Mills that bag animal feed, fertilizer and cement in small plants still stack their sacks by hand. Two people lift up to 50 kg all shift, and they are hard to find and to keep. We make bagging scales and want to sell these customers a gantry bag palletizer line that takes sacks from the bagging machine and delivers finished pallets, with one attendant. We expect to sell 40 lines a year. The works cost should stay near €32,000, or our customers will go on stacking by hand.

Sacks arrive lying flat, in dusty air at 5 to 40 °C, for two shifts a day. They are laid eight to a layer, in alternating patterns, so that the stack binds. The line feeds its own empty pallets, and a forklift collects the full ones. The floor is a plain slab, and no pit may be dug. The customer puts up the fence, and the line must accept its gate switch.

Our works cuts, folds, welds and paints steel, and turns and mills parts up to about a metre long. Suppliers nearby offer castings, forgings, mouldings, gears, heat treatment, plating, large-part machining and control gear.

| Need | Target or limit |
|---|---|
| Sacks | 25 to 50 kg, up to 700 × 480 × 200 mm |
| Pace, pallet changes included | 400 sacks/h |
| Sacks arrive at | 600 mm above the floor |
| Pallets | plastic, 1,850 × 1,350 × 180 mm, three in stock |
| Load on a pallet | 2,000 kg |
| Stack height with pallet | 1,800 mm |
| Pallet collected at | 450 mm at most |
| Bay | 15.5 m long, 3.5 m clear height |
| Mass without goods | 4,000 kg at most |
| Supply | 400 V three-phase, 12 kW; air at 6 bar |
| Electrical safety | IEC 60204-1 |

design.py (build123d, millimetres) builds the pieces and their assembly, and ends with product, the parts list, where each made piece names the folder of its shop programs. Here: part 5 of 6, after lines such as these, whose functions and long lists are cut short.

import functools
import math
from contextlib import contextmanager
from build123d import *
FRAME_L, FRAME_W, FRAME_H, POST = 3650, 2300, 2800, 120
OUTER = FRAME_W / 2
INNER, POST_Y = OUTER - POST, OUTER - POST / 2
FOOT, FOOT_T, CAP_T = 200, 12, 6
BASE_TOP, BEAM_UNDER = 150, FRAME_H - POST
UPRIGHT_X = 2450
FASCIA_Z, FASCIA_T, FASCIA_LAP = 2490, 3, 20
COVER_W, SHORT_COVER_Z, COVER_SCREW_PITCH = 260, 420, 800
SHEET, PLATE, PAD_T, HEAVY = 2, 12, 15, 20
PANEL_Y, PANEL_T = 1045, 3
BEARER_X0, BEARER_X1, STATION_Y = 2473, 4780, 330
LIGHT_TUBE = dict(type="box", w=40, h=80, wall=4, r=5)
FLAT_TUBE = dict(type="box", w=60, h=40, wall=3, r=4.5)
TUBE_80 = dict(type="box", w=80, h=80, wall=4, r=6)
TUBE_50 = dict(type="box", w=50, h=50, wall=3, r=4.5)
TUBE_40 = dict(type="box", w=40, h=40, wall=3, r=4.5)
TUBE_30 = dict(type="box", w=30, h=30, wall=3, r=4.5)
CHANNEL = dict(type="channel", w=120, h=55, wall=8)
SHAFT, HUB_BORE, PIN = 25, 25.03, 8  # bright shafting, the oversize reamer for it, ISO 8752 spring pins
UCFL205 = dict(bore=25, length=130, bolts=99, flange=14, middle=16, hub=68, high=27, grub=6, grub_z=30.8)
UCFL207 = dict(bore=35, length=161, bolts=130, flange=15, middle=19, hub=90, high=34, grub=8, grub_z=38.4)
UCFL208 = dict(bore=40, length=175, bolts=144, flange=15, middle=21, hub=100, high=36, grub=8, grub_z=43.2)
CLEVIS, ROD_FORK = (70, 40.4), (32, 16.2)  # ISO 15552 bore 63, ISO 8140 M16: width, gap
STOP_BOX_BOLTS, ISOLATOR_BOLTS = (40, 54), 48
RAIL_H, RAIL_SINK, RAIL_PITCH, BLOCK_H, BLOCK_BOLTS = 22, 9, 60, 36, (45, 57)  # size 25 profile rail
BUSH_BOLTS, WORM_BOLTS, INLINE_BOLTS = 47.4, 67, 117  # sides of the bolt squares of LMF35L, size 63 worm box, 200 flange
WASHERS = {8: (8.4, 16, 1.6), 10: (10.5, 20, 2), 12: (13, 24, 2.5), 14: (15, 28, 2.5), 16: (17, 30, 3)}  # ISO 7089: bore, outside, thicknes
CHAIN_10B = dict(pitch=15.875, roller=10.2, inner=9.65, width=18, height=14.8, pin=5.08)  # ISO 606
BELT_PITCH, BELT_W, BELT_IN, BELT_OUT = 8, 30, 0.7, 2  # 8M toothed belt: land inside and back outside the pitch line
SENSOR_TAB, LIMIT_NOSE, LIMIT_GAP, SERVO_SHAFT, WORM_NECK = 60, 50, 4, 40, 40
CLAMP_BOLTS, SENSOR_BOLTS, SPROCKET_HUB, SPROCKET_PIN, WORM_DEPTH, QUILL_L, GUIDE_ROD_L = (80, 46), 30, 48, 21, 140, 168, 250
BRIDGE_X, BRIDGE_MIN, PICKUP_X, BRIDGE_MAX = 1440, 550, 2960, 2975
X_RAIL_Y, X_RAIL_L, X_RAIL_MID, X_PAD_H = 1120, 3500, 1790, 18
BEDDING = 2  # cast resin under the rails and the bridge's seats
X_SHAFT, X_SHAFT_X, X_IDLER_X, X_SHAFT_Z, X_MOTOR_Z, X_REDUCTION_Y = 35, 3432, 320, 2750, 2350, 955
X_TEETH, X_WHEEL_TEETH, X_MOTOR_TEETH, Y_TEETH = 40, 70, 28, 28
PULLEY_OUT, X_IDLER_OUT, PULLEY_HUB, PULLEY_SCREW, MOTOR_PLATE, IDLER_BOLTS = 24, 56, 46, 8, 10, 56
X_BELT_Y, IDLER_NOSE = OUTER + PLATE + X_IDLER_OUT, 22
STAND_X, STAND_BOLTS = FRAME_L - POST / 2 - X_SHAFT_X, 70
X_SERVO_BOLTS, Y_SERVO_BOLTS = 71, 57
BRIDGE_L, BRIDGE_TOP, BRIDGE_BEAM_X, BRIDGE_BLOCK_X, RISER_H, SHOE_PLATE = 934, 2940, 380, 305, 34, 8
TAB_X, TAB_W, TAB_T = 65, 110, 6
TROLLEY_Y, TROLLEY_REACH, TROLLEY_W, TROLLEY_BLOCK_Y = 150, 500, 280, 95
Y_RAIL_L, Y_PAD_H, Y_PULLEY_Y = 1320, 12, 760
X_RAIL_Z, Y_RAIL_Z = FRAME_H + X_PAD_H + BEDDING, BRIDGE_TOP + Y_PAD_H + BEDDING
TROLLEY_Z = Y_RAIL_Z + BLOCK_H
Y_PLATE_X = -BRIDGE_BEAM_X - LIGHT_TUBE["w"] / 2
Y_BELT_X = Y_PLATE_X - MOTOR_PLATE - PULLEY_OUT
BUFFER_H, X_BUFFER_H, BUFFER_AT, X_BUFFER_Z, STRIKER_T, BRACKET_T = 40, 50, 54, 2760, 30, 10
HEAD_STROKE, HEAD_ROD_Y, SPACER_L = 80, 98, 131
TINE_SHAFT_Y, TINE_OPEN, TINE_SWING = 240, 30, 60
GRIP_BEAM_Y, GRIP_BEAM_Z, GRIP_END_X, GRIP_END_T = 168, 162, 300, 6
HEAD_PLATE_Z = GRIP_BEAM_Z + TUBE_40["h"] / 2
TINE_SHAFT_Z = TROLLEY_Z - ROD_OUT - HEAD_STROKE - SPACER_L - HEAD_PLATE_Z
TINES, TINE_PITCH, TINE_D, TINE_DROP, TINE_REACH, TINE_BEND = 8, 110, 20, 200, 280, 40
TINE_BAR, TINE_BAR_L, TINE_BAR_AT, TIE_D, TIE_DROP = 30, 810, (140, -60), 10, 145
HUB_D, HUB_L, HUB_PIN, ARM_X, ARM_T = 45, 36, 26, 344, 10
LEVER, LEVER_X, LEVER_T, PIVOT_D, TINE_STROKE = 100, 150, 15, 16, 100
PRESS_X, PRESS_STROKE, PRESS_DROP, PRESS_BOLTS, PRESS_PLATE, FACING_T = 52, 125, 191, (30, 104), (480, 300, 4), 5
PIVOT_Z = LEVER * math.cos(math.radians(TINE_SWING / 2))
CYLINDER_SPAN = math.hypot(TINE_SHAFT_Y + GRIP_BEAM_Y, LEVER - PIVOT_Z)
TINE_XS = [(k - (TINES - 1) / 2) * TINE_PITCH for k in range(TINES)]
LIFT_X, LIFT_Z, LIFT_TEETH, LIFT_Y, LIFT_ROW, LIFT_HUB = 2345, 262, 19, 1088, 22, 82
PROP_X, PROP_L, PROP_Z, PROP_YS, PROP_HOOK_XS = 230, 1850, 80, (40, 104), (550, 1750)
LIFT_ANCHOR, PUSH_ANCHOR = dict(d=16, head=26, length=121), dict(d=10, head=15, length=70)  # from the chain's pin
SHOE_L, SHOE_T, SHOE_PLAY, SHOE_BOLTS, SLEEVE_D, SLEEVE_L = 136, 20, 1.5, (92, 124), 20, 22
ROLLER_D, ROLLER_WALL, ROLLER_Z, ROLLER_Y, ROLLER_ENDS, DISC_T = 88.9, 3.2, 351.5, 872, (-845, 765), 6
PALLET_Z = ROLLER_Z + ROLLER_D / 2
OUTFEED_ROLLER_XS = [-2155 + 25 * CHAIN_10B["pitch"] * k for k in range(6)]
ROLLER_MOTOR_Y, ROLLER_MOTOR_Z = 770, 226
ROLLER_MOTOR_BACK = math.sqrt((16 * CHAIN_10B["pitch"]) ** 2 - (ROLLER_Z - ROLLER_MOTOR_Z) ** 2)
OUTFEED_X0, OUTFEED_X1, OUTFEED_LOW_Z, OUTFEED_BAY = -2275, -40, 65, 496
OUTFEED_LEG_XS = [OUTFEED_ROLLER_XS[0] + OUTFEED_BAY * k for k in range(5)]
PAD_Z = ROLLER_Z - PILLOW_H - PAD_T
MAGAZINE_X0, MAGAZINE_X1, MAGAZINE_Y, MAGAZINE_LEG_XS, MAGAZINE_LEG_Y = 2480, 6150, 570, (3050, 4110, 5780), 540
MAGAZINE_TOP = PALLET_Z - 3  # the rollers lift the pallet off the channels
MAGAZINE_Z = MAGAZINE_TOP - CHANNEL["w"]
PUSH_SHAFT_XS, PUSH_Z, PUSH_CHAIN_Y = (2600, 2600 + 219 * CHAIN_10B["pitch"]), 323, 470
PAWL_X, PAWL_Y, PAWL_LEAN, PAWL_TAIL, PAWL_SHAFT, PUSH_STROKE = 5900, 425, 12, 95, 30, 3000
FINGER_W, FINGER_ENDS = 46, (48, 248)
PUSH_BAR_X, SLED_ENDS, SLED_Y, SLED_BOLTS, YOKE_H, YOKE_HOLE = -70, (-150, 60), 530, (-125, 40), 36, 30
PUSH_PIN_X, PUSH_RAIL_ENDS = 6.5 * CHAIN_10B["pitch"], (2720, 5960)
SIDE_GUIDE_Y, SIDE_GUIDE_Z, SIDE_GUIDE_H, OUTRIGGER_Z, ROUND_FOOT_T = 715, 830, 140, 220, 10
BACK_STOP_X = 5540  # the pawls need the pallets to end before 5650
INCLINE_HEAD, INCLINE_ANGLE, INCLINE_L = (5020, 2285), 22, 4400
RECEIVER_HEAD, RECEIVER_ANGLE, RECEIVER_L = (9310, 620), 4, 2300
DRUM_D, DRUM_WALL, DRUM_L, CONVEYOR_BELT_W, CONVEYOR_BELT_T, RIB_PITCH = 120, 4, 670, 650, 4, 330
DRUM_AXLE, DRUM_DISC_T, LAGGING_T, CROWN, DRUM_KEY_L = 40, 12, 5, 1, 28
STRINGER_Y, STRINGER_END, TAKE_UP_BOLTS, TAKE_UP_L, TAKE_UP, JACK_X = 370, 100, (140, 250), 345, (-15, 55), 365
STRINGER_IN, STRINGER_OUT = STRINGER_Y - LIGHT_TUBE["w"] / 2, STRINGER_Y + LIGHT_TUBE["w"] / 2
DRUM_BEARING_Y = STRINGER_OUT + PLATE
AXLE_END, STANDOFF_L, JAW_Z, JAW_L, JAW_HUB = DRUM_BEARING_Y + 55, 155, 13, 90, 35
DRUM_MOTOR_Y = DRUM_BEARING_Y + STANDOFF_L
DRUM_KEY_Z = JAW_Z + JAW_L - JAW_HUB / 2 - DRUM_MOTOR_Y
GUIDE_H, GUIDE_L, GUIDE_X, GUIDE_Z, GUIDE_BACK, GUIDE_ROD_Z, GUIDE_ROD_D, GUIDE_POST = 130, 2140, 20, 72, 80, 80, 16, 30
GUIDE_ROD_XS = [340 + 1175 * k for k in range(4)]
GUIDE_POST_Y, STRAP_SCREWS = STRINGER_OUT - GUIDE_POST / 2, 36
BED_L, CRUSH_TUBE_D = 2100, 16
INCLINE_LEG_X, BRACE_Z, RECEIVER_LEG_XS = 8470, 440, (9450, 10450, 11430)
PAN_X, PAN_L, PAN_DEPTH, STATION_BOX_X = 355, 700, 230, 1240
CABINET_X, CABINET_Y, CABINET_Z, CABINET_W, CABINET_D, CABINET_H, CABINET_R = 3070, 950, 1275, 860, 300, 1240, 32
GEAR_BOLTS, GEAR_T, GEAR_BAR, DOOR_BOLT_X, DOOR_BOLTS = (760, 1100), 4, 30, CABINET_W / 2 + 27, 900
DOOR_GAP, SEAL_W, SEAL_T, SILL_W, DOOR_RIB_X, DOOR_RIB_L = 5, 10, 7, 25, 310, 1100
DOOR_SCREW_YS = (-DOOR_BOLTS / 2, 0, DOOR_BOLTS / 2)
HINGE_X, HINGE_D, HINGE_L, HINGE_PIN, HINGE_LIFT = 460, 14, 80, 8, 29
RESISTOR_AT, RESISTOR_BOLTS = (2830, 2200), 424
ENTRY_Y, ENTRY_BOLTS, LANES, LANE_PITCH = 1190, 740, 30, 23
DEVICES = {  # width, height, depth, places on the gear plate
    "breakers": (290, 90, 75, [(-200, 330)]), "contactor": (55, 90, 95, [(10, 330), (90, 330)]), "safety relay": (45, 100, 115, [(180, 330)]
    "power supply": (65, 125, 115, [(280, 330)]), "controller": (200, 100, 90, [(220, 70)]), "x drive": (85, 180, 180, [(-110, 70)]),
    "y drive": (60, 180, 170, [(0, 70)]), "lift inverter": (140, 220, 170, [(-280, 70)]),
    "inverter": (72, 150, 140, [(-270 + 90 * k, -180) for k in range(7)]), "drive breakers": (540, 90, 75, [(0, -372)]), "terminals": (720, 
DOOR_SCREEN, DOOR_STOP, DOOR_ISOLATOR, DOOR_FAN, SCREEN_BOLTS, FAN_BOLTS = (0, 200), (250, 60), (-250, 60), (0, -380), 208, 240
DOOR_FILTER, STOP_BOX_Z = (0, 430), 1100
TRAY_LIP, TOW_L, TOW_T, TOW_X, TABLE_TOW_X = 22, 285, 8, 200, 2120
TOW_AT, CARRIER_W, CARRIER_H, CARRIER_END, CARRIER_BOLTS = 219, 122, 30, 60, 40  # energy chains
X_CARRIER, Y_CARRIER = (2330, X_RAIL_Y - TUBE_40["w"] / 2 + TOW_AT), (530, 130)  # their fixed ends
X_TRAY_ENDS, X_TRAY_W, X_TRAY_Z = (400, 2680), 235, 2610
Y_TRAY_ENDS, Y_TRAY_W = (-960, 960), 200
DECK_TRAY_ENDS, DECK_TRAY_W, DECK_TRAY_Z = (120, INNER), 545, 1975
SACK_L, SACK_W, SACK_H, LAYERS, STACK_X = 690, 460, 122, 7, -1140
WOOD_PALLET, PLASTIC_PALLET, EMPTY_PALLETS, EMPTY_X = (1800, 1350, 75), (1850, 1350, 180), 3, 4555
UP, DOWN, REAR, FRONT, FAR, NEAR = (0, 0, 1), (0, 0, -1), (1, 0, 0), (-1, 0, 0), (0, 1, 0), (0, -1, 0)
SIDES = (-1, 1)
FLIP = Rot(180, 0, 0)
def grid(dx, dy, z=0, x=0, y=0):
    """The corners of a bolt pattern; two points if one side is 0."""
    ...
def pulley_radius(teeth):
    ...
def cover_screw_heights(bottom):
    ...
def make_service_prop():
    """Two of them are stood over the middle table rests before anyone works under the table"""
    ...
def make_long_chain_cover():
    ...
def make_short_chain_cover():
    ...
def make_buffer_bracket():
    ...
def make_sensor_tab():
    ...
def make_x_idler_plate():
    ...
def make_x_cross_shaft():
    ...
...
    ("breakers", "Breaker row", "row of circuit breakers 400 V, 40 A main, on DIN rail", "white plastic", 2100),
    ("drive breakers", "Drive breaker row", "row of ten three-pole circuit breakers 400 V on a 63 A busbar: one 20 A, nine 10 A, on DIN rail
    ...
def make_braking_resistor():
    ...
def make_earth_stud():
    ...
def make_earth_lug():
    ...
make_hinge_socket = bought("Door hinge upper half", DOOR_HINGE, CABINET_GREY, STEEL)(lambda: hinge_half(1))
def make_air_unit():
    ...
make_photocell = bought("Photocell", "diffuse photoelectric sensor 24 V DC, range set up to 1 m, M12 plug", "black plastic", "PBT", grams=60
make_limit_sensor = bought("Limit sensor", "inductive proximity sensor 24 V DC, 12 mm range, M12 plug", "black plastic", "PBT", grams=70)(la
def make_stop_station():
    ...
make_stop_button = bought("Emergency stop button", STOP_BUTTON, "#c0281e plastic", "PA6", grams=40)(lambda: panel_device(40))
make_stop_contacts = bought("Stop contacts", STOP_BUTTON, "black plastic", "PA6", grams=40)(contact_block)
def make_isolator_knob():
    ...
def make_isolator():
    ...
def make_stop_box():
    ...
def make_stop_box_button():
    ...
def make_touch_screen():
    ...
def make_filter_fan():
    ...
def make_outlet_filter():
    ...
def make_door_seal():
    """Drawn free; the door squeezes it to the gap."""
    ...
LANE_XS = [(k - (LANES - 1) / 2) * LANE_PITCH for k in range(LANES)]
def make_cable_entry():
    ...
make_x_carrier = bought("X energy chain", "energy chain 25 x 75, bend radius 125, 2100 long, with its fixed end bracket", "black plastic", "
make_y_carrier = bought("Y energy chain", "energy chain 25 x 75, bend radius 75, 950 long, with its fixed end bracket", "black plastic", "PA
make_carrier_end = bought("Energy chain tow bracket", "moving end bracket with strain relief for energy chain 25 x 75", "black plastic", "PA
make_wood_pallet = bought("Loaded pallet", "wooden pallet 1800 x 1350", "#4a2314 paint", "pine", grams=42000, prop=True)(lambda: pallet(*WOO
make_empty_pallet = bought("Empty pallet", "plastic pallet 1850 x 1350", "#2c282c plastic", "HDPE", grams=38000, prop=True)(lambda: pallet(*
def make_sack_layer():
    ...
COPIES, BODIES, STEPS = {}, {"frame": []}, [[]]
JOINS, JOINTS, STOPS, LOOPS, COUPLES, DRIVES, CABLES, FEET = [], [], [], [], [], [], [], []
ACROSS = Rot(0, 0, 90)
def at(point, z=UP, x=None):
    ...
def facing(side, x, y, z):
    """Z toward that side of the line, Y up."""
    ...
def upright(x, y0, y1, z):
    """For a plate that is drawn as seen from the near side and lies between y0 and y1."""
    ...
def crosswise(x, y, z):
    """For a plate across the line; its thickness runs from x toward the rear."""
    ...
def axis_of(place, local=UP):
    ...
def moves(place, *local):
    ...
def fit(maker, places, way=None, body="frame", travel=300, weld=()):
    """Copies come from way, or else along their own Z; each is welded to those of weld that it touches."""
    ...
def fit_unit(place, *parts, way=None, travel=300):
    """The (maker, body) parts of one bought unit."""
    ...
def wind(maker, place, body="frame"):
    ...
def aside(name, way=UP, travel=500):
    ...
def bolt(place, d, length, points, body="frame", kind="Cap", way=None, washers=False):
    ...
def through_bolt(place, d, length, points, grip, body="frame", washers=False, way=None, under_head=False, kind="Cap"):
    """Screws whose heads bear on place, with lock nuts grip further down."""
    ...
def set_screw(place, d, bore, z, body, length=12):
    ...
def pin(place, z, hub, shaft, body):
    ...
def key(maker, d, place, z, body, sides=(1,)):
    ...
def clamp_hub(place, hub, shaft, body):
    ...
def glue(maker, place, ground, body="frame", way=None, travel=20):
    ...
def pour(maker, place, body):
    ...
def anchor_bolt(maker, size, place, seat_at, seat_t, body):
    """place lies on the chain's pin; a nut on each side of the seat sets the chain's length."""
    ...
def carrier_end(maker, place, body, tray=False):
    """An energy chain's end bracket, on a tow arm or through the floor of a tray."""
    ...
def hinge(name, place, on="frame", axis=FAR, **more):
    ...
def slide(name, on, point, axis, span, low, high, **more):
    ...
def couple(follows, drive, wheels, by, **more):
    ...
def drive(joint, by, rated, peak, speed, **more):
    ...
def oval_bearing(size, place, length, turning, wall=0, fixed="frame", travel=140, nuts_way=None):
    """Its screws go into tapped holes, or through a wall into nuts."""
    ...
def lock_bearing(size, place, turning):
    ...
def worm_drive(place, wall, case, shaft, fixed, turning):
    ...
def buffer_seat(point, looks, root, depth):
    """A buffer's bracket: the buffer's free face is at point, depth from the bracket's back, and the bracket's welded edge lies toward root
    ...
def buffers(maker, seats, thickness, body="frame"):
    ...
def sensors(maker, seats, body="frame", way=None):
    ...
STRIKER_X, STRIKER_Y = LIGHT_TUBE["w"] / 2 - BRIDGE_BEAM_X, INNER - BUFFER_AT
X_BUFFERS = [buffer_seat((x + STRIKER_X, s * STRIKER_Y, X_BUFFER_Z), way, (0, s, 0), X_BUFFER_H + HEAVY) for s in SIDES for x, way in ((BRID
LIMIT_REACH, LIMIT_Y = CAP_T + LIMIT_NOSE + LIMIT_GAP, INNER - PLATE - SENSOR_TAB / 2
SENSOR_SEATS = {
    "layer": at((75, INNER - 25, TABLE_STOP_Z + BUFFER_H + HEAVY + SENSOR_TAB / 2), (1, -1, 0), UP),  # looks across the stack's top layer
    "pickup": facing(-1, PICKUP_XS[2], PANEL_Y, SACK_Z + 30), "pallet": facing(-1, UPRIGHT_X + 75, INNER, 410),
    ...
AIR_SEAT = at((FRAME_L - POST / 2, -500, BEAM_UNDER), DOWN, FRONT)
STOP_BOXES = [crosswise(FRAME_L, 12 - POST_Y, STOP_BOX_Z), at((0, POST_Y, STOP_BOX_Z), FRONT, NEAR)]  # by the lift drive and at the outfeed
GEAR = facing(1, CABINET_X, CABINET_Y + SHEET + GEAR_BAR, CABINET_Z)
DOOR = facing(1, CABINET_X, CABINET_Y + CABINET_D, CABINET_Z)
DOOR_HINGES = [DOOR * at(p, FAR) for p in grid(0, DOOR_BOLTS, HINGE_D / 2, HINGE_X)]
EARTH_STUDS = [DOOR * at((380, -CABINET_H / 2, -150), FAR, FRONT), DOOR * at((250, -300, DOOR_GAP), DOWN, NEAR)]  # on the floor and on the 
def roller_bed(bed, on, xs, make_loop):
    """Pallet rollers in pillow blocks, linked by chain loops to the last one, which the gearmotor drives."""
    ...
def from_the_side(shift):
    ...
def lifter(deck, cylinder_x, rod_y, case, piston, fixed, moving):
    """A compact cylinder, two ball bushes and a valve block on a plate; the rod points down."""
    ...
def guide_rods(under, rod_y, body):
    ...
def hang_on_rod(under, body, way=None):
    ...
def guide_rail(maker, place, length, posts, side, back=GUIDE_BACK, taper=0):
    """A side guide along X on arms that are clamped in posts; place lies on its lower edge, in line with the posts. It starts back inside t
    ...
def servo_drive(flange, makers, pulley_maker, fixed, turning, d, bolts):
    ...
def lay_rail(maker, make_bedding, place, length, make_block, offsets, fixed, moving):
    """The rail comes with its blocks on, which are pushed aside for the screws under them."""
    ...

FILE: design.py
def build_bridge():
    body, shaft_body = "bridge", "x shaft"
    origin, centre = Pos(BRIDGE_X, 0), facing(1, X_SHAFT_X, 0, X_SHAFT_Z)
    hub = facing(-1, X_SHAFT_X, X_REDUCTION_Y, X_SHAFT_Z)
    flange = facing(1, X_SHAFT_X, X_REDUCTION_Y - PULLEY_OUT - MOTOR_PLATE, X_MOTOR_Z)
    plate = facing(-1, X_SHAFT_X, X_REDUCTION_Y - PULLEY_OUT, X_MOTOR_Z)
    with aside("x motor", ((0, -150, 0), (-500, 0, 0), (0, 0, 900))):
        fit(make_x_servo_plate, plate)
        unit, pinion = servo_drive(flange, (make_x_reducer, make_x_servo, make_x_output), make_x_motor_pulley, "frame", "x motor", 8, X_SERVO_BOLTS)
    bolt(plate, 10, 25, grid(STAND_BOLTS, STAND_BOLTS, MOTOR_PLATE, STAND_X), washers=True)
    hinge("x motor", flange)
    beside_wheel = facing(-1, X_SHAFT_X, INNER, X_SHAFT_Z)
    oval_bearing(UCFL207, beside_wheel, 35, shaft_body)
    wheel, = fit(make_x_wheel, hub, UP, shaft_body)
    couple("x motor", shaft_body, [pinion, wheel], wind(make_reduction_belt, facing(-1, 0, X_REDUCTION_Y, 0)))
    shaft, = fit(make_x_cross_shaft, centre, body=shaft_body, travel=2550)  # through the endless belt
    lock_bearing(UCFL207, beside_wheel, shaft_body)
    clamp_hub(hub, wheel, shaft, shaft_body)
    hinge(shaft_body, centre)
    drive(body, unit, 850, 2500, 1200, brake=True)
    for s, side in zip(SIDES, ("near", "far")):
        oval_bearing(UCFL207, facing(s, X_SHAFT_X, s * OUTER, X_SHAFT_Z), 35, shaft_body)
        lock_bearing(UCFL207, facing(s, X_SHAFT_X, s * OUTER, X_SHAFT_Z), shaft_body)
        hub, seat, idler = facing(s, X_SHAFT_X, s * X_BELT_Y, X_SHAFT_Z), facing(s, X_IDLER_X, s * OUTER, X_SHAFT_Z), f"{side} x idler"
        driver, = fit(make_x_pulley, hub, body=shaft_body)
        clamp_hub(hub, driver, shaft, shaft_body)
        fit(make_x_idler_plate, seat)
        bolt(seat, 8, 30, grid(IDLER_BOLTS, IDLER_BOLTS, PLATE), washers=True)
        axle = seat * Pos(0, 0, PLATE + X_IDLER_OUT)
        follower, _ = fit_unit(axle, (make_x_idler, idler), (make_x_idler_ring, "frame"), travel=60)
        bolt(axle, 12, 90, [(0, 0, IDLER_NOSE)])
        hinge(idler, axle)
        loop = wind(make_x_belt, facing(-1, 0, s * X_BELT_Y, 0))
        couple(idler, shaft_body, [follower, driver], loop)
        lay_rail(make_x_rail, make_x_bedding, Pos(X_RAIL_MID, s * X_RAIL_Y, X_RAIL_Z), X_RAIL_L, make_x_block, [BRIDGE_X - X_RAIL_MID + k * BRIDGE_BLOCK_X for k in SIDES], "frame", body)
    seats = [origin * Pos(p) for p in grid(2 * BRIDGE_BLOCK_X, 2 * X_RAIL_Y, X_RAIL_Z + BLOCK_H)]
    fit(make_bridge_riser, seats, body=body)
    for seat in seats:
        pour(make_seat_bedding, seat * Pos(0, 0, RISER_H), body)
    with aside(body):
        beams = fit(make_bridge_beam, [origin * Pos(s * BRIDGE_BEAM_X, 0, BRIDGE_TOP - LIGHT_TUBE["h"] / 2) * ACROSS for s in SIDES], body=body)
        ends = fit(make_bridge_end, [origin * Pos(0, s * X_RAIL_Y, BRIDGE_TOP - TUBE_40["h"] / 2) for s in SIDES], body=body, weld=beams)
        fit(make_bridge_seat, [seat * Pos(0, 0, RISER_H + BEDDING) for seat in seats], DOWN, body, weld=ends)
        for s in SIDES:
            fit(make_belt_tab, origin * at((TAB_X - s * TAB_W / 2, 0, 0), (s, 0, 0), (0, s, 0)), (0, s, 0), body, weld=ends)
        fit(make_y_rail_pad, [origin * Pos(s * BRIDGE_BEAM_X, 0, BRIDGE_TOP + Y_PAD_H / 2) * ACROSS for s in SIDES], body=body, weld=beams)
        strikers = fit(make_bridge_striker, [origin * Pos(STRIKER_X + STRIKER_T / 2, s * STRIKER_Y) for s in SIDES], REAR, body, weld=beams)
        for maker, y in ((make_y_servo_plate, -Y_PULLEY_Y), (make_y_idler_plate, Y_PULLEY_Y)):
            fit(maker, origin * crosswise(Y_PLATE_X - MOTOR_PLATE, y, Y_PULLEY_Z), FRONT, body, weld=beams)
        fit(make_buffer_bracket, Y_BUFFERS, UP, body, weld=beams)
        fit(make_y_cable_tray, origin * facing(-1, BRIDGE_BEAM_X + LIGHT_TUBE["w"] / 2, Y_TRAY_ENDS[1], BRIDGE_TOP - LIGHT_TUBE["h"]), REAR, body, weld=beams)
        fit(make_tow_arm, origin * Pos(TOW_X, X_RAIL_Y - TUBE_40["w"] / 2, BRIDGE_TOP - TUBE_40["h"] - TOW_T), DOWN, body, weld=ends)
        fit(make_sensor_tab, Y_HOME, body=body, weld=beams)
    fit(screw("Cap", 8, 55), [seat * Pos(p) for seat in seats for p in grid(*BLOCK_BOLTS, RISER_H + BEDDING + SHOE_PLATE)], body=body, travel=57)
    for s in SIDES:
        under = origin * Pos(TAB_X, s * X_BELT_Y, X_SHAFT_Z + pulley_radius(X_TEETH) + BELT_OUT) * FLIP
        clamp, = fit(make_belt_clamp, under, body=body, travel=20)
        bolt(under, 6, 20, grid(*CLAMP_BOLTS, 14), body)
    slide(body, "frame", (BRIDGE_X, X_RAIL_Y, X_RAIL_Z + RAIL_H), REAR, (BRIDGE_MIN - BRIDGE_X, BRIDGE_MAX - BRIDGE_X),
          *[[strikers[0], b] for b in buffers(make_bridge_buffer, X_BUFFERS, HEAVY)[:2]],
          after={"head": HEAD_STROKE, "trolley": -TROLLEY_Y, **{f"{side} tines": -TINE_OPEN for side in HALVES}})  # the gripper passes over the station raised and centred, shut or wide open
    couple(shaft_body, body, [driver, clamp], loop, ratio=math.degrees(1 / pulley_radius(X_TEETH)))
    carrier_end(make_x_carrier, Pos(*X_CARRIER, X_TRAY_Z + SHEET), "frame", tray=True)
    carrier_end(make_carrier_end, origin * Pos(TOW_X, X_CARRIER[1], BRIDGE_TOP - TUBE_40["h"] - TOW_T) * FLIP, body)
    carrier_end(make_y_carrier, origin * Pos(*Y_CARRIER, BRIDGE_TOP - LIGHT_TUBE["h"] + SHEET) * ACROSS, body, tray=True)


Y_BUFFERS = [buffer_seat((BRIDGE_X + k * BRIDGE_BEAM_X, s * (TROLLEY_REACH + TROLLEY_W / 2), BRIDGE_TOP + BUFFER_AT), (0, -s, 0), DOWN, BUFFER_H + HEAVY) for k in SIDES for s in SIDES]
Y_HOME = Pos(BRIDGE_X + BRIDGE_BEAM_X - (LIGHT_TUBE["w"] + SENSOR_TAB) / 2, TROLLEY_REACH + TROLLEY_W / 2 - 50, TROLLEY_Z - LIMIT_REACH)  # sees the trolley plate

def build_trolley():
    body, origin = "trolley", Pos(BRIDGE_X, 0)
    for s in SIDES:
        lay_rail(make_y_rail, make_y_bedding, origin * Pos(s * BRIDGE_BEAM_X, 0, Y_RAIL_Z) * ACROSS, Y_RAIL_L, make_y_block, [TROLLEY_Y + k * TROLLEY_BLOCK_Y for k in SIDES], "bridge", body)
    deck = origin * Pos(0, TROLLEY_Y, TROLLEY_Z)
    with aside(body):
        plate, = fit(make_trolley_plate, deck, body=body)
        fit(make_tow_arm, deck * Pos(Y_CARRIER[0] - TOW_AT, 0, PLATE) * Rot(0, 0, -90), body=body, weld=[plate])
    carrier_end(make_carrier_end, deck * Pos(Y_CARRIER[0], 0, PLATE + TOW_T) * ACROSS, body)
    bolt(deck, 8, 25, [p for x, y, _ in grid(2 * BRIDGE_BEAM_X, 2 * TROLLEY_BLOCK_Y) for p in grid(*BLOCK_BOLTS[::-1], PLATE, x, y)], body)
    flange, axle = (origin * at((x, y, Y_PULLEY_Z), FRONT, DOWN) for x, y in ((Y_PLATE_X, -Y_PULLEY_Y), (Y_BELT_X, Y_PULLEY_Y)))
    unit, driver = servo_drive(flange, (make_y_reducer, make_y_servo, make_y_output), make_y_pulley, "bridge", "y motor", 6, Y_SERVO_BOLTS)
    follower, _ = fit_unit(axle, (make_y_idler, "y idler"), (make_y_idler_ring, "bridge"), travel=60)
    through_bolt(axle, 12, 75, [(0, 0, IDLER_NOSE)], IDLER_NOSE + PULLEY_OUT + MOTOR_PLATE, "bridge", washers=True)
    hinge("y motor", flange, "bridge", REAR)
    hinge("y idler", axle, "bridge", REAR)
    loop = wind(make_y_belt, origin * crosswise(Y_BELT_X, 0, 0), "bridge")
    top = deck * Pos(Y_BELT_X, 0, PLATE) * ACROSS
    clamp, = fit(make_belt_clamp, top, body=body, travel=20)
    bolt(top, 6, 25, grid(*CLAMP_BOLTS, 14), body)
    slide(body, "bridge", (BRIDGE_X + BRIDGE_BEAM_X, TROLLEY_Y, TROLLEY_Z), FAR, (-TROLLEY_REACH - TROLLEY_Y, TROLLEY_REACH - TROLLEY_Y),
          *[[plate, b] for b in buffers(make_buffer, Y_BUFFERS, HEAVY, "bridge")[:2]])
    couple("y motor", body, [driver, clamp], loop, ratio=math.degrees(1 / pulley_radius(Y_TEETH)))
    couple("y idler", "y motor", [follower, driver], loop)
    drive(body, unit, 600, 1700, 800, brake=True)
    sensors(make_limit_sensor, [Y_HOME], "bridge")
    unit = lifter(deck, 0, HEAD_ROD_Y, make_head_cylinder, make_head_piston, body, "head")
    slide("head", body, (deck * Pos(0, HEAD_ROD_Y)).position, UP, (0, HEAD_STROKE), unit, unit)
    drive("head", unit, 2000, 2800, 200)


GRIPPER = Pos(BRIDGE_X, TROLLEY_Y, TINE_SHAFT_Z)
HALVES = {"far": GRIPPER, "near": GRIPPER * Rot(0, 0, 180)}


def pivot(maker, place, width, length, body):
    """A shoulder screw through both ears of a fork; its nut draws a washer against the shoulder."""
    head = place * Pos(0, 0, width / 2)
    back = head * Pos(0, 0, -length) * FLIP
    fit(maker, head, body=body, travel=length + 20)
    if length > width:
        fit(washer(PIVOT_D), head * Pos(0, 0, -width) * FLIP, body=body, travel=25)
    fit(washer(12), back, body=body, travel=20)
    fit(nut(12), back * Pos(0, 0, WASHERS[12][2]), body=body, travel=20)


def build_press(under):
    body, seat = "press plate", under * Pos(PRESS_X, 0)
    unit = fit_unit(seat, (make_press_cylinder, "head"), (make_press_piston, body), way=DOWN)
    bolt(seat, 8, 25, grid(*PRESS_BOLTS, PLATE), "head")
    face = under * Pos(0, 0, -PRESS_DROP) * FLIP
    plate, = fit(make_press_plate, face, body=body, travel=20)
    bolt(face, 8, 16, grid(*PRESS_BOLTS, PRESS_PLATE[2], PRESS_X), body, "Button")
    glue(make_press_facing, face * Pos(0, 0, PRESS_PLATE[2]), plate, body)
    slide(body, "head", seat.position, DOWN, (0, PRESS_STROKE), unit, unit)
    drive(body, unit, 600, 750, 300)


def build_tine_row(side, half):
    """One half of the gripper; half's Y points to its own side."""
    body, barrel_body, rod_body = f"{side} tines", f"{side} tine cylinder", f"{side} tine rod"
    centre = half * crosswise(0, TINE_SHAFT_Y, 0)
    swung = centre * Rot(0, 0, TINE_OPEN)
    hubs = [centre * Pos(0, 0, ARM_X), centre * Rot(0, 180, 0) * Pos(0, 0, ARM_X), centre * Pos(0, 0, LEVER_X - LEVER_T / 2)]
    seats = [centre * Rot(0, turn, 0) * Pos(0, 0, GRIP_END_X + GRIP_END_T) for turn in (0, 180)]
    for seat in seats:
        oval_bearing(UCFL205, seat, 45, body, GRIP_END_T, "head", 60)
    rear = half * crosswise(LEVER_X, -GRIP_BEAM_Y, PIVOT_Z) * Rot(0, 0, math.degrees(math.asin((LEVER - PIVOT_Z) / CYLINDER_SPAN)))
    unit = fit_unit(rear, (make_tine_cylinder, barrel_body), (make_tine_piston, rod_body), way=((0, 0, -200), (700, 0, 0)))
    pivot(make_pivot_screw, rear, CLEVIS[0], PIVOT_LS[0], barrel_body)
    with aside(f"{side} lever", DOWN, 150):
        lever_hub = fit(make_hub, hubs[2], body=body)
        fit(make_tine_lever, hubs[2], body=body, weld=lever_hub)
    pivot(make_fork_screw, rear * Pos(CYLINDER_SPAN, 0), ROD_FORK[0], PIVOT_LS[1], rod_body)
    with aside(f"{side} comb", axis_of(half, FAR)):
        row = swung * Pos(*TINE_BAR_AT)
        bar = fit(make_tine_bar, row, body=body)
        arms = [fit(make_swing_arm, swung * Pos(0, 0, z), axis_of(centre, way), body, 80, weld=bar)[0] for z, way in ((ARM_X, UP), (-ARM_X - ARM_T, DOWN))]
        names = fit(make_hub, hubs[:2], body=body, weld=arms)
        tines = fit(make_tine, [row * Pos(0, 0, x) for x in TINE_XS], axis_of(row, NEAR), body, 40, weld=bar)
        fit(make_tine_tie_rod, row * Pos((TINE_D + TIE_D) / 2, -TIE_DROP), axis_of(row, REAR), body, weld=tines)
    shaft, = fit(make_tine_shaft, centre, body=body, travel=800)
    for place, hub in zip(hubs, names + lever_hub):
        pin(place * Rot(0, 0, 180), HUB_PIN, hub, shaft, body)
    for seat in seats:
        lock_bearing(UCFL205, seat, body)
    along, slack = axis_of(centre), CYLINDER_SPAN - TINE_SHAFT_Y - GRIP_BEAM_Y
    hinge(body, centre, "head", along, range=(-TINE_OPEN, TINE_SWING - TINE_OPEN))
    hinge(barrel_body, rear, "head", along)
    slide(rod_body, barrel_body, rear.position, axis_of(rear, REAR), (-TINE_STROKE / 2 - slack, TINE_STROKE / 2 - slack), unit, unit)
    LOOPS.append({"between": [rod_body, body], "at": tuple((rear * Pos(CYLINDER_SPAN, 0)).position), "axis": along})
    drive(body, unit, 110, 145, 150)


FROM_BELOW = ((0, 0, -900), (-FRAME_L, 0, 0))


def build_gripper():
    body, under = "head", GRIPPER * Pos(0, 0, HEAD_PLATE_Z)
    with aside("gripper", FROM_BELOW):
        beams = fit(make_gripper_beam, [half * Pos(0, GRIP_BEAM_Y, GRIP_BEAM_Z) for half in HALVES.values()], body=body)
        fit(make_gripper_end_plate, [half * crosswise(GRIP_END_X, 0, 0) for half in HALVES.values()], body=body, weld=beams)
        fit(make_head_plate, under, body=body, weld=beams)
        fit(make_cylinder_lug, [half * crosswise(LEVER_X, -GRIP_BEAM_Y, PIVOT_Z) * ACROSS for half in HALVES.values()], DOWN, body, weld=beams)
        guide_rods(under, HEAD_ROD_Y, body)
        for side, half in HALVES.items():
            build_tine_row(side, half)
        build_press(under)
    hang_on_rod(under, body, FROM_BELOW)
    tops = under * Pos(0, 0, PLATE + GUIDE_ROD_L)  # the washers land on the bushes if the gripper leaves the piston rod
    fit(make_rod_washer, [tops * Pos(p) for p in grid(0, 2 * HEAD_ROD_Y)], body=body)
    bolt(tops, 12, 25, grid(0, 2 * HEAD_ROD_Y, 4), body)


def build_outfeed():
    top_z, motor_x = PAD_Z - TUBE_40["h"] / 2, OUTFEED_ROLLER_XS[-1] - ROLLER_MOTOR_BACK
    with aside("outfeed", FRONT):
        feet = fit(make_outfeed_foot, [Pos(x, s * ROLLER_Y) * Rot(0, 0, 90 + 90 * s) for x in OUTFEED_LEG_XS for s in SIDES])
        legs = fit(make_outfeed_leg, [Pos(x, s * ROLLER_Y) for x in OUTFEED_LEG_XS for s in SIDES], weld=feet)
        low = fit(make_outfeed_low_rail, [Pos(x, s * ROLLER_Y, OUTFEED_LOW_Z) for x in OUTFEED_LEG_XS[:-1] for s in SIDES], weld=legs)
        ties = fit(make_outfeed_tie, [Pos(x, 0, OUTFEED_LOW_Z) * ACROSS for x in OUTFEED_LEG_XS[::2]], weld=legs)
        rails = fit(make_outfeed_top_rail, [Pos(0, s * ROLLER_Y, top_z) for s in SIDES], weld=legs)
        fit(make_outfeed_tie, [Pos(x, 0, top_z) * ACROSS for x in (OUTFEED_X0 + 25, OUTFEED_X1 - 25)], weld=rails)
        fit(make_bearing_pad, [Pos(x, s * ROLLER_Y, PAD_Z) for x in OUTFEED_ROLLER_XS for s in SIDES], weld=rails)
        stands = fit(make_outfeed_motor_stand, [Pos(motor_x - 100, 0, z) * ACROSS for z in (OUTFEED_LOW_Z, top_z)], NEAR, weld=low + rails)
        fit(make_outfeed_motor_plate, facing(-1, motor_x, ROLLER_MOTOR_Y + MOTOR_PLATE, ROLLER_MOTOR_Z), weld=stands)
        fit(make_sensor_tab, OUTFEED_SENSORS, weld=ties)
        roller_bed("outfeed", "frame", OUTFEED_ROLLER_XS, make_outfeed_chain)
    FEET.extend(feet)


OUTFEED_SENSORS = [Pos(OUTFEED_LEG_XS[2], 570, OUTFEED_LOW_Z + TUBE_40["h"] / 2),  # the first slows the pallet, the second stops it
                   Pos(OUTFEED_LEG_XS[0] + 42, 570, OUTFEED_LOW_Z + TUBE_40["h"] / 2) * Rot(0, 0, -90)]
PUSH_RAIL_Z = PUSH_Z - PUSH_RADIUS - (CHAIN_10B["height"] + TUBE_40["h"]) / 2
PUSHER_HOME = at((PAWL_X - 28, PAWL_Y + PLATE + LIMIT_REACH, PUSH_RAIL_Z - (TUBE_40["h"] + SENSOR_TAB) / 2), NEAR, DOWN)  # sees the tail of the far pawl
MAGAZINE_SENSOR = facing(-1, MAGAZINE_LEG_XS[1] + (TUBE_40["w"] + SENSOR_TAB) / 2, SIDE_GUIDE_Y + TUBE_40["w"], 520)
PUSHER_BUFFERS = [buffer_seat((x, s * (MAGAZINE_Y - CHANNEL["wall"] - BUFFER_H / 2 - 1), MAGAZINE_Z + CHANNEL["w"] / 2), way, DOWN, BUFFER_H + BRACKET_T)
                  for s in SIDES for x, way in ((PAWL_X + SLED_ENDS[0] - PUSH_STROKE, REAR), (PAWL_X + SLED_ENDS[1], FRONT))]


def build_pusher():
    body, origin = "pusher", Pos(PAWL_X, 0, PUSH_Z)
    with aside("pusher", FRONT, MAGAZINE_X1 - MAGAZINE_X0):
        shaft = fit(make_pawl_shaft, origin * facing(1, 0, 0, 0), body="pawls")
        pawls = [fit(make_pusher_pawl, origin * upright(0, s * PAWL_Y, s * (PAWL_Y + PLATE), 0), (0, s, 0), "pawls", weld=shaft)[0] for s in SIDES]
        fit(make_pawl_weight, [origin * facing(-s, 0, s * PAWL_Y, -PAWL_TAIL) for s in SIDES], body="pawls", travel=100, weld=pawls)
        fingers = grid(0, 2 * PAWL_Y - FLAT_TUBE["w"], x=(TUBE_40["h"] + FINGER_W) / 2)
        fit(make_pawl_finger, [origin * Rot(0, PAWL_LEAN, 0) * Pos(p) * ACROSS for p in fingers], body="pawls", weld=pawls)
        bar = fit(make_pusher_bar, origin * Pos(PUSH_BAR_X, 0) * ACROSS, body=body)
        for s in SIDES:
            fit(make_pusher_cheek, origin * upright(0, s * SLED_Y, s * (SLED_Y + BRACKET_T), 0), (0, s, 0), body, weld=bar)
            fit(make_pusher_yoke, origin * Pos(PUSH_BAR_X, s * (PUSH_CHAIN_Y + YOKE_HOLE)) * Rot(0, 0, 90 + 90 * s), body=body, weld=bar)
        for s in SIDES:
            y = SLED_Y + BRACKET_T
            shoe, = fit(make_pusher_shoe, origin * upright(0, s * y, s * (y + SHOE_T), 0), (0, s, 0), body)
            bolt(origin * at((0, s * SLED_Y, 0), (0, -s, 0), REAR), 8, 30, [(x, 0, 0) for x in SLED_BOLTS], body, washers=True)
            for end in SIDES:
                eye = origin * at((PUSH_BAR_X + end * PUSH_PIN_X, s * PUSH_CHAIN_Y, PUSH_RADIUS), (-end, 0, 0), UP)
                anchor = anchor_bolt(make_pusher_anchor, PUSH_ANCHOR, eye, PUSH_PIN_X - CHANNEL["w"] / 2, CHANNEL["wall"], body)
    hinge("pawls", origin, body, NEAR, range=(0, 90 + PAWL_LEAN), holds_by="load")
    STOPS.extend({"joint": "pawls", "at": end, "between": [pawls[0], bar[0]]} for end in (0, 90 + PAWL_LEAN))
    return shoe, anchor


def build_magazine():
    spots, middle = [Pos(x, s * MAGAZINE_LEG_Y) for x in MAGAZINE_LEG_XS for s in SIDES], MAGAZINE_LEG_XS[1]
    feet = fit(make_round_foot, spots, travel=100)
    FEET.extend(feet)
    legs = fit(make_magazine_leg, spots, weld=feet)
    fit(make_magazine_tie, [Pos(x, 0, 120) * ACROSS for x in MAGAZINE_LEG_XS], weld=legs)
    rails = [fit(maker, at((0, s * MAGAZINE_Y, MAGAZINE_Z + CHANNEL["w"] / 2), REAR, (0, 0, s)), UP, weld=legs)[0]
             for s, maker in zip(SIDES, (make_near_magazine_channel, make_far_magazine_channel))]
    for s in SIDES:
        outrigger = fit(make_outrigger, Pos(middle, 0, OUTRIGGER_Z) * Rot(0, 0, 90 * s), (0, s, 0), weld=legs)
        post = fit(make_side_guide_post, Pos(middle, s * (SIDE_GUIDE_Y + CAP_T + TUBE_40["w"] / 2)), (0, s, 0), weld=outrigger)
        fit(make_pallet_side_guide, upright(middle, s * SIDE_GUIDE_Y, s * (SIDE_GUIDE_Y + CAP_T), SIDE_GUIDE_Z), (0, -s, 0), weld=post)
        # The same post, behind the stack, keeps the pallets from creeping back over the pawls
        fit(make_side_guide_post, Pos(BACK_STOP_X + TUBE_40["w"] / 2, s * (MAGAZINE_Y + TUBE_40["w"] / 2)), (0, s, 0), weld=rails)
    fit(make_sensor_tab, MAGAZINE_SENSOR, weld=post)
    supports = fit(make_pusher_chain_rail, [Pos(0, s * (MAGAZINE_LEG_Y - (TUBE_80["w"] + TUBE_40["w"]) / 2), PUSH_RAIL_Z) for s in SIDES], weld=legs)
    fit(make_sensor_tab, PUSHER_HOME, NEAR, weld=supports)
    sensors(make_limit_sensor, [PUSHER_HOME])
    fit(make_pusher_stop, PUSHER_BUFFERS[1::2], REAR, weld=rails)
    shoe, anchor = build_pusher()
    fit(make_pusher_stop, PUSHER_BUFFERS[::2], FRONT, weld=rails)  # welded in behind the pusher; its paint is touched up by brush
    slide("pusher", "frame", (PAWL_X, SLED_Y, PUSH_Z), REAR, (-PUSH_STROKE, 0), *[[shoe, b] for b in buffers(make_buffer, PUSHER_BUFFERS, BRACKET_T)[2:]])
    wheels = []
    for body, x, maker in zip(("pusher shaft", "pusher tail shaft"), PUSH_SHAFT_XS, (make_pusher_drive_shaft, make_pusher_tail_shaft)):
        hubs = [facing(s, x, s * PUSH_CHAIN_Y, PUSH_Z) for s in SIDES]
        wheels.append(fit(make_pusher_sprocket, hubs, UP, body))
        shaft, = fit(maker, facing(1, x, 0, PUSH_Z), NEAR, body, 2000)
        for hub, wheel in zip(hubs, wheels[-1]):
            pin(hub, SPROCKET_PIN, wheel, shaft, body)
        hinge(body, hubs[0])
        for s in SIDES if maker is make_pusher_tail_shaft else (1,):
            oval_bearing(UCFL205, facing(s, x, s * MAGAZINE_Y, PUSH_Z), 45, body, CHANNEL["wall"], nuts_way=((0, -s * 50, 0), (0, 0, 900)))
            lock_bearing(UCFL205, facing(s, x, s * MAGAZINE_Y, PUSH_Z), body)
        if maker is make_pusher_drive_shaft:
            flange = at((x, -MAGAZINE_Y, PUSH_Z), FAR, REAR)
            unit = worm_drive(flange, CHANNEL["wall"], make_pusher_motor, make_pusher_output, "frame", body)
            JOINS.append([unit[1], shaft, "clamp"])
    loops = [wind(make_pusher_chain, facing(-1, 0, s * PUSH_CHAIN_Y, 0)) for s in SIDES]
    couple("pusher shaft", "pusher", [wheels[0][1], anchor], loops[1], ratio=math.degrees(1 / PUSH_RADIUS))
    couple("pusher tail shaft", "pusher shaft", [wheels[1][0], wheels[0][0]], loops[0])
    drive("pusher", unit, 2800, 5000, 185)


INCLINE = Pos(INCLINE_HEAD[0], 0, INCLINE_HEAD[1]) * Rot(0, INCLINE_ANGLE, 0)
RECEIVER = Pos(RECEIVER_HEAD[0], 0, RECEIVER_HEAD[1]) * Rot(0, RECEIVER_ANGLE, 0)
ENTRY_SENSOR = RECEIVER * facing(-1, 600, STRINGER_OUT - CAP_T, (LIGHT_TUBE["h"] + SENSOR_TAB) / 2)
STOP_STATION = RECEIVER * facing(1, STATION_BOX_X, STRINGER_OUT, 200)


def drum_ends(slope, length):
    """For the head and the tail drum: a place on its axis whose X runs into the conveyor."""
    return slope, slope * Pos(length, 0) * Rot(0, 0, 180)


def weld_conveyor(slope, length, make_stringer, rungs):
    stringers = fit(make_stringer, [slope * Pos(0, s * STRINGER_Y) for s in SIDES])
    fit(make_crush_tube, [slope * facing(s, x, s * STRINGER_IN, 0) for s in SIDES for x in stringer_holes(length)], travel=50, weld=stringers)
    bed_z, beds = DRUM_D / 2 - SHEET, length // BED_L
    steps = fit(make_conveyor_rung, [slope * Pos(350 + k * (length - 700) / (rungs - 1), 0, bed_z - TUBE_40["h"] / 2) * ACROSS for k in range(rungs)], weld=stringers)
    fit(make_slider_bed, [slope * Pos(length / 2 + (k - (beds - 1) / 2) * BED_L, 0, bed_z) for k in range(beds)], weld=steps)
    return stringers


def belt_conveyor(name, slope, length, driven, make_belt, make_motor, make_output):
    """Drums, bearings, belt and gearmotor, which is on the +Y side of the driven end, 0 for the head and 1 for the tail."""
    drums = []
    for k, end in enumerate(drum_ends(slope, length)):
        body, centre = (name if k == driven else f"{name} idle drum"), end * facing(-1, 0, 0, 0)
        with aside(f"{name} drum {k + 1}", axis_of(end, FRONT), 100):
            axle = fit(make_drive_drum_axle if k == driven else make_idle_drum_axle, centre, body=body)
            discs = fit(make_drum_disc, [end * facing(s, 0, s * (DRUM_L / 2 - 3 - DRUM_DISC_T), 0) for s in SIDES], body=body, weld=axle)
            shell, = fit(make_drum_shell, centre, body=body, travel=950, weld=discs)
            drums.append(glue(make_drum_lagging, centre, shell, body, travel=950))
        hinge(body, centre, axis=NEAR)
        for s in SIDES:
            side, out, seat = end * upright(0, s * STRINGER_OUT, s * DRUM_BEARING_Y, 0), axis_of(end, (0, s, 0)), end * facing(s, 0, s * DRUM_BEARING_Y, 0)
            with aside(f"{name} plate {2 * k + (s > 0) + 1}", out, 300):
                if k == driven and s > 0:
                    fit(make_drum_motor_plate, side)
                    fit(make_motor_standoff, [seat * Pos(p) for p in grid(INLINE_BOLTS, INLINE_BOLTS)])
                    bolt(seat * FLIP, 10, 30, grid(INLINE_BOLTS, INLINE_BOLTS, PLATE))
                else:
                    fit(make_jack_pad, end * Pos(TAKE_UP_L, s * (DRUM_BEARING_Y + HEAVY / 2)), out, weld=fit(make_take_up_plate, side))
            through_bolt(end * at((0, s * DRUM_BEARING_Y, 0), (0, s, 0), REAR), 10, 70, [(x, 0, 0) for x in TAKE_UP_BOLTS], DRUM_BEARING_Y - STRINGER_IN, under_head=True,
                         way=moves(end, (0, -s * 30, 0), (0, 0, -150), (-500, 0, 0)))
            oval_bearing(UCFL208, seat, 30, body)
            lock_bearing(UCFL208, seat, body)
            if k != driven:
                fit(make_jack_screw, end * at((TAKE_UP_L + 100, s * (STRINGER_OUT + HEAVY), 0), REAR), travel=45)
    couple(f"{name} idle drum", name, [drums[1 - driven], drums[driven]], wind(make_belt, slope * facing(-1, 0, 0, 0)))
    centre = drum_ends(slope, length)[driven] * facing(-1, 0, 0, 0)
    flange = centre * Pos(0, 0, -DRUM_MOTOR_Y)
    key(make_drum_key, DRUM_AXLE, centre, DRUM_KEY_Z, name)
    fit(make_jaw_coupling, flange * Pos(0, 0, JAW_Z), axis_of(flange, DOWN), name)
    unit = fit_unit(flange, (make_motor, "frame"), (make_output, name), way=axis_of(flange, DOWN))
    for s in SIDES:
        bolt(flange * FLIP, 10, 30, grid(INLINE_BOLTS, 0, 17, y=s * INLINE_BOLTS / 2), way=moves(flange * FLIP, (0, 0, 32), (0, s * 150, 0), (-400, 0, 0)))
    set_screw(flange, 8, SHAFT - 0.02, JAW_Z + JAW_HUB / 2, name)
    set_screw(centre, 8, DRUM_AXLE, DRUM_KEY_Z, name)
    return unit


def jack_blocks(end, stringers):
    for s in SIDES:
        fit(make_jack_block, end * Pos(JACK_X, s * (STRINGER_OUT + HEAVY)), axis_of(end, (0, s, 0)), weld=stringers)


def build_incline():
    body = "incline belt"
    posts = {s: [INCLINE * Pos(x, s * GUIDE_POST_Y, GUIDE_Z + GUIDE_ROD_Z) for x in GUIDE_ROD_XS] for s in SIDES}
    with aside("incline", REAR):
        stringers = weld_conveyor(INCLINE, INCLINE_L, make_incline_stringer, 5)
        jack_blocks(INCLINE, stringers)
        fit(make_incline_guide_post, [posts[s][0] for s in SIDES], weld=stringers)
        legs = fit(make_incline_leg, [Pos(INCLINE_LEG_X, s * STRINGER_Y) for s in SIDES], DOWN, weld=stringers)
        FEET.extend(fit(make_incline_foot, [Pos(INCLINE_LEG_X, s * STRINGER_Y) for s in SIDES], DOWN, weld=legs))
        fit(make_incline_brace, Pos(INCLINE_LEG_X, 0, BRACE_Z) * ACROSS, FRONT, weld=legs)
        for s in SIDES:
            fit(make_incline_hanger, upright(HANGER_AT[0], s * (STATION_Y + PLATE), s * STRINGER_IN, HANGER_AT[1]), FRONT, weld=stringers)
        drive(body, belt_conveyor(body, INCLINE, INCLINE_L, 1, make_incline_belt, make_incline_motor, make_incline_output), 112, 190, 460, brake=True)
        for s in SIDES:
            for x, post in zip(GUIDE_ROD_XS[1:], posts[s][1:]):
                with aside(f"guide post {len(COPIES)}", (0, s, 0), 100):
                    fit(make_guide_post_strap, INCLINE * Pos(x, s * (STRINGER_OUT + TAB_T / 2)), (0, s, 0), weld=fit(make_incline_guide_post, post))
                through_bolt(INCLINE * facing(s, x, s * (STRINGER_OUT + TAB_T), 0), 6, 55, grid(0, STRAP_SCREWS), LIGHT_TUBE["w"] + TAB_T, way=((0, -s * 11, 0), (0, 0, -200), (0, s * 500, 0)))
            for k in range(2):
                guide_rail(make_incline_guide, INCLINE * Pos(GUIDE_X + k * GUIDE_L, s * GUIDE_POST_Y, GUIDE_Z), GUIDE_L - 2, posts[s][2 * k:2 * k + 2], s)
    for s in SIDES:
        bolt(facing(s, HANGER_AT[0], s * STRINGER_IN, HANGER_AT[1]), 10, 20, grid(HANGER_BOLTS, 0), washers=True)


def build_receiver():
    body = "receiver belt"
    with aside("receiver", REAR):
        stringers = weld_conveyor(RECEIVER, RECEIVER_L, make_receiver_stringer, 3)
        jack_blocks(drum_ends(RECEIVER, RECEIVER_L)[1], stringers)
        for maker, x in zip((make_receiver_head_leg, make_receiver_middle_leg, make_receiver_tail_leg), RECEIVER_LEG_XS):
            spots = [Pos(x, s * STRINGER_Y) for s in SIDES]
            FEET.extend(fit(make_round_foot, spots, DOWN, weld=fit(maker, spots, DOWN, weld=stringers)))
        fit(make_spill_pan, RECEIVER * crosswise(PAN_X, 0, 0), axis_of(RECEIVER, DOWN), travel=100, weld=stringers)
        fit(make_stop_station_plate, STOP_STATION, weld=stringers)
        fit(make_sensor_tab, ENTRY_SENSOR, UP, weld=stringers)
        drive(body, belt_conveyor(body, RECEIVER, RECEIVER_L, 0, make_receiver_belt, make_receiver_motor, make_receiver_output), 82, 140, 420)
        fit(make_stop_station, STOP_STATION * Pos(0, 0, CAP_T))
        bolt(STOP_STATION, 6, 12, grid(324, 0, CAP_T + 6))

def earth_lug(stud):
    fit(make_earth_lug, stud * Pos(0, 0, 3), travel=15)
    fit(nut(6), stud * Pos(0, 0, 4), travel=15)


def fit_controls():
    fit(make_gear_plate, GEAR)
    bolt(GEAR, 6, 12, grid(*GEAR_BOLTS, GEAR_T))
    for kind, (_, height, _, places) in DEVICES.items():
        fit(CONTROLS[kind], [GEAR * Pos(x, y, GEAR_T) for x, y in places])
        bolt(GEAR, 4, 8, [p for x, y in places for p in grid(0, height + 16, GEAR_T + 4, x, y)])
    for s in SIDES:
        entry = at((CABINET_X, ENTRY_Y, CABINET_Z + s * (CABINET_H / 2 + SHEET)), (0, 0, s), REAR)
        fit(make_cable_entry, entry, travel=30)
        through_bolt(entry * Pos(0, 0, 8), 5, 20, grid(ENTRY_BOLTS, 0), 8 + SHEET)
    earth_lug(EARTH_STUDS[0])
    with aside("cabinet front", ((0, 0, HINGE_LIFT + 5), (5, 0, 0), (0, 500, 0))):
        inside = DOOR * Pos(0, 0, DOOR_GAP)
        front = fit(make_cabinet_front, inside)
        fit(make_door_rib, [inside * Pos(s * DOOR_RIB_X, 0, -TUBE_30["h"] / 2) * ACROSS for s in SIDES], NEAR, weld=front)
        fit(make_hinge_socket, DOOR_HINGES, FAR, weld=front)
        fit(make_earth_stud, EARTH_STUDS[1], weld=front)
        earth_lug(EARTH_STUDS[1])
        glue(make_door_seal, inside, front[0], way=NEAR, travel=50)
        face = inside * Pos(0, 0, SHEET)
        for maker, spot in ((make_touch_screen, DOOR_SCREEN), (make_filter_fan, DOOR_FAN), (make_outlet_filter, DOOR_FILTER)):
            fit(maker, face * Pos(*spot))
        through_bolt(face, 4, 16, door_bolts(6), 6 + SHEET)
        for spot, knob, contacts in ((DOOR_STOP, make_stop_button, make_stop_contacts), (DOOR_ISOLATOR, make_isolator_knob, make_isolator)):
            fit(knob, face * Pos(*spot))
            fit(contacts, face * Pos(*spot), NEAR)
        bolt(face, 4, 16, grid(ISOLATOR_BOLTS, ISOLATOR_BOLTS, 8, *DOOR_ISOLATOR))
    bolt(face, 5, 12, [(-DOOR_BOLT_X, y, 0) for y in DOOR_SCREW_YS])
    for seat in STOP_BOXES:
        fit_unit(seat * Pos(0, 0, CAP_T), (make_stop_box, "frame"), (make_stop_box_button, "frame"))
        bolt(seat, 4, 10, grid(*STOP_BOX_BOLTS, CAP_T + 5))
    resistor = facing(1, RESISTOR_AT[0], PANEL_Y + PANEL_T, RESISTOR_AT[1])
    fit(make_braking_resistor, resistor)
    through_bolt(resistor, 5, 16, grid(RESISTOR_BOLTS, 0, 6), 6 + PANEL_T, way=((0, -200, 0), (0, 0, 1200)))
    sensors(make_photocell, [SENSOR_SEATS[n] for n in ("layer", "pickup", "pallet")] + [OUTFEED_SENSORS[0], MAGAZINE_SENSOR, ENTRY_SENSOR])
    sensors(make_photocell, [SENSOR_SEATS["table slow"], SENSOR_SEATS["pallet nose"], OUTFEED_SENSORS[1]])
    sensors(make_limit_sensor, [SENSOR_SEATS["bridge home"], SENSOR_SEATS["bridge end"]])
    sensors(make_air_unit, [AIR_SEAT])


def fit_covers():
    covers = [(make_long_chain_cover, BASE_TOP, Pos(POST, -OUTER, BASE_TOP)),
              (make_long_chain_cover, BASE_TOP, at((0, OUTER, FASCIA_Z), DOWN, FAR)),  # this one stands out from the far post
              (make_short_chain_cover, SHORT_COVER_Z, at((UPRIGHT_X, -OUTER, FASCIA_Z), DOWN, FRONT)),
              (make_short_chain_cover, SHORT_COVER_Z, at((UPRIGHT_X, OUTER, SHORT_COVER_Z), UP, FRONT))]
    for maker, bottom, place in covers:
        fit(maker, place, axis_of(place, NEAR), travel=150)
        between_chains = moves(place, (9, 0, 0), (0, POST_Y - LIFT_Y, 0), (COVER_W + 40, 0, 0))
        fit(screw("Button", 6, 8), [place * at((SHEET, POST / 2, z - bottom), REAR) for z in cover_screw_heights(bottom)], between_chains)
    for prop in fit(make_service_prop, [Pos(PROP_X, OUTER + y, PROP_Z + TUBE_50["h"] / 2) for y in PROP_YS]):
        JOINS.extend([prop, f"Prop hook-{k + 1}", "rests"] for k in range(len(PROP_HOOK_XS)))


def load():
    below = []
    for maker, place in [(make_wood_pallet, Pos(STACK_X, 0, PALLET_Z))] + [(make_sack_layer, Pos(STACK_X, 0, PALLET_Z + WOOD_PALLET[2] + k * SACK_H) * Rot(0, 0, 180 * k)) for k in range(LAYERS)]:
        above = fit(maker, place)
        JOINS.extend([above[0], n, "rests"] for n in below)
        below = above
    below = [f"{maker.name}-1" for maker in (make_near_magazine_channel, make_far_magazine_channel)]
    for k in range(EMPTY_PALLETS):
        above = fit(make_empty_pallet, Pos(EMPTY_X, 0, MAGAZINE_TOP + k * PLASTIC_PALLET[2]), from_the_side(100))
        JOINS.extend([above[0], n, "rests"] for n in below)
        below = above


# ======== Cables and hoses
POWER, SIGNAL, SENSOR, HOSE, MAINS = 11, 8, 5, 8, 18  # diameters
FLOOR_Z, DECK_RUN_Z = 10, DECK_TRAY_Z + 10


def cable(d, *way, finish="black rubber"):
    """way: corners (x, y, z), or (x, y, z, bend radius); a body's name stands before the corners that move with it."""
    corners, body = [], "frame"
    for item in way:
        if isinstance(item, str):
            body = item
        else:
            corners.append((body, Vector(*item[:3]), item[3] if len(item) > 3 else 4 * d))
    legs = [b[1] - a[1] for a, b in zip(corners, corners[1:])]
    room = [leg.length * (0.95 if k in (0, len(legs) - 1) else 0.49) for k, leg in enumerate(legs)]
    through = [(*corners[0][:2], legs[0])]
    for k, (body, point, radius) in enumerate(corners[1:-1]):
        cut = min(max(d, radius * math.tan(math.radians(legs[k].get_angle(legs[k + 1]) / 2))), *room[k:k + 2])
        through += [(body, point - legs[k].normalized() * cut, legs[k]), (body, point + legs[k + 1].normalized() * cut, legs[k + 1])]
    through.append((*corners[-1][:2], legs[-1]))
    CABLES.append({"d": d, "finish": finish, "through": [[body, [round(v, 1) for v in point], [round(v, 3) for v in leg.normalized()]] for body, point, leg in through]})


def on(place, *points):
    """Points given in the coordinates of a place, or of the copy of that name."""
    place = COPIES[place][1] if isinstance(place, str) else place
    return [(*(place * Pos(p[:3])).position, *p[3:]) for p in points]


def lane(k):
    return CABINET_X + LANE_XS[k]


def outlet(k, z):
    """From a terminal rail through grommet k of the cabinet's roof or floor, and on to the height z."""
    _, _, depth, places = DEVICES["terminals"]
    (_, y, rail), = on(GEAR, (0, places[z > CABINET_Z][1], GEAR_T + depth))
    return [(lane(k), y, rail), (lane(k), ENTRY_Y, rail), (lane(k), ENTRY_Y, z)]


def worm_terminals(copy, lead=100, hand=1):
    return on(copy, (220 + lead, -hand * 63, -178), (220, -hand * 63, -178))


def plug(copy, end):
    """The way into a sensor's plug, at its upper (1) or lower (-1) end."""
    return on(copy, (0, 12.5 + end * 82.5, 20), (0, 12.5 + end * 32.5, 20))


def wire_cabinet():
    def terminal(copy, x):
        if copy in door:
            return on(copy, (x, 0, door[copy]))[0]
        return on(copy, (x, 0, next(DEVICES[kind][2] for kind, maker in CONTROLS.items() if maker is COPIES[copy][0])))[0]

    hinge_x = CABINET_X - CABINET_W / 2 + 35
    door = {"Isolator switch-1": -55, "Stop contacts-1": -47, "Touch screen-1": -32, "Filter fan-1": -30}
    drives = ["X servo drive-1", "Y servo drive-1", "Lift inverter-1"] + [f"Conveyor inverter-{k + 1}" for k in range(7)]
    feeders = [("Terminal rail-1", -300, "Isolator switch-1", -10), ("Isolator switch-1", 10, "Breaker row-1", -120), ("Breaker row-1", 100, "Contactor-1", -15),
               ("Contactor-1", 15, "Contactor-2", -15), ("Contactor-2", 18, "Drive breaker row-1", 0)]  # 6 mm2
    looms = [("Breaker row-1", 60, "Power supply-1", -15), ("Power supply-1", 15, "Controller-1", 80), ("Power supply-1", 0, "Safety relay-1", 15),
             ("Safety relay-1", -15, "Contactor-2", 0), ("Safety relay-1", -8, "Contactor-1", 0), ("Safety relay-1", 0, "Stop contacts-1", 0),
             ("Safety relay-1", 8, "Terminal rail-2", 200), ("Safety relay-1", 20, "Terminal rail-1", 340), ("Safety relay-1", -20, "Controller-1", -60),
             ("Controller-1", 40, "Touch screen-1", 0), ("Controller-1", 0, "Terminal rail-1", 300), ("Controller-1", -40, "Terminal rail-2", 130),
             ("Terminal rail-1", 200, "Filter fan-1", 0), ("Lift inverter-1", -50, "Terminal rail-2", -LANE_XS[8])]  # the last is the braking resistor's
    for source, port in (("Controller-1", 24), ("Safety relay-1", 12)):  # fieldbus and safe torque off go from drive to drive
        looms += [(a, port, b, -port) for a, b in zip([source] + drives, drives)]
    looms += [("Drive breaker row-1", 54 * k - 243, copy, -6) for k, copy in enumerate(drives)]
    looms += [(copy, 3, f"Terminal rail-{2 if k < 2 or k > 5 else 1}", 50 * k - 270) for k, copy in enumerate(drives)]
    for loom in feeders + looms:
        a, xa, b, xb = loom
        start, end = terminal(a, xa), terminal(b, xb)
        past_hinge = [(hinge_x, ENTRY_Y - 5, p[2]) for p in (start, end) if a in door or b in door]
        cable(14 if loom in feeders else 6, start, (start[0], ENTRY_Y - 5, start[2]), *past_hinge, (end[0], ENTRY_Y - 5, end[2]), end, finish="grey plastic")
    for copy, x in (("Earth lug-1", 270), ("Earth lug-2", 250)):
        start, (lead, end) = terminal("Terminal rail-1", x), on(copy, (100, 0, 3), (19, 0, 3))
        cable(4, start, (start[0], end[1], start[2]), lead, end, finish="#8fb52a plastic")
    lead, end = on("Braking resistor-1", (-90, -140, 50), (-90, -75, 50))
    cable(POWER, *outlet(8, lead[2] - 90), lead, end)
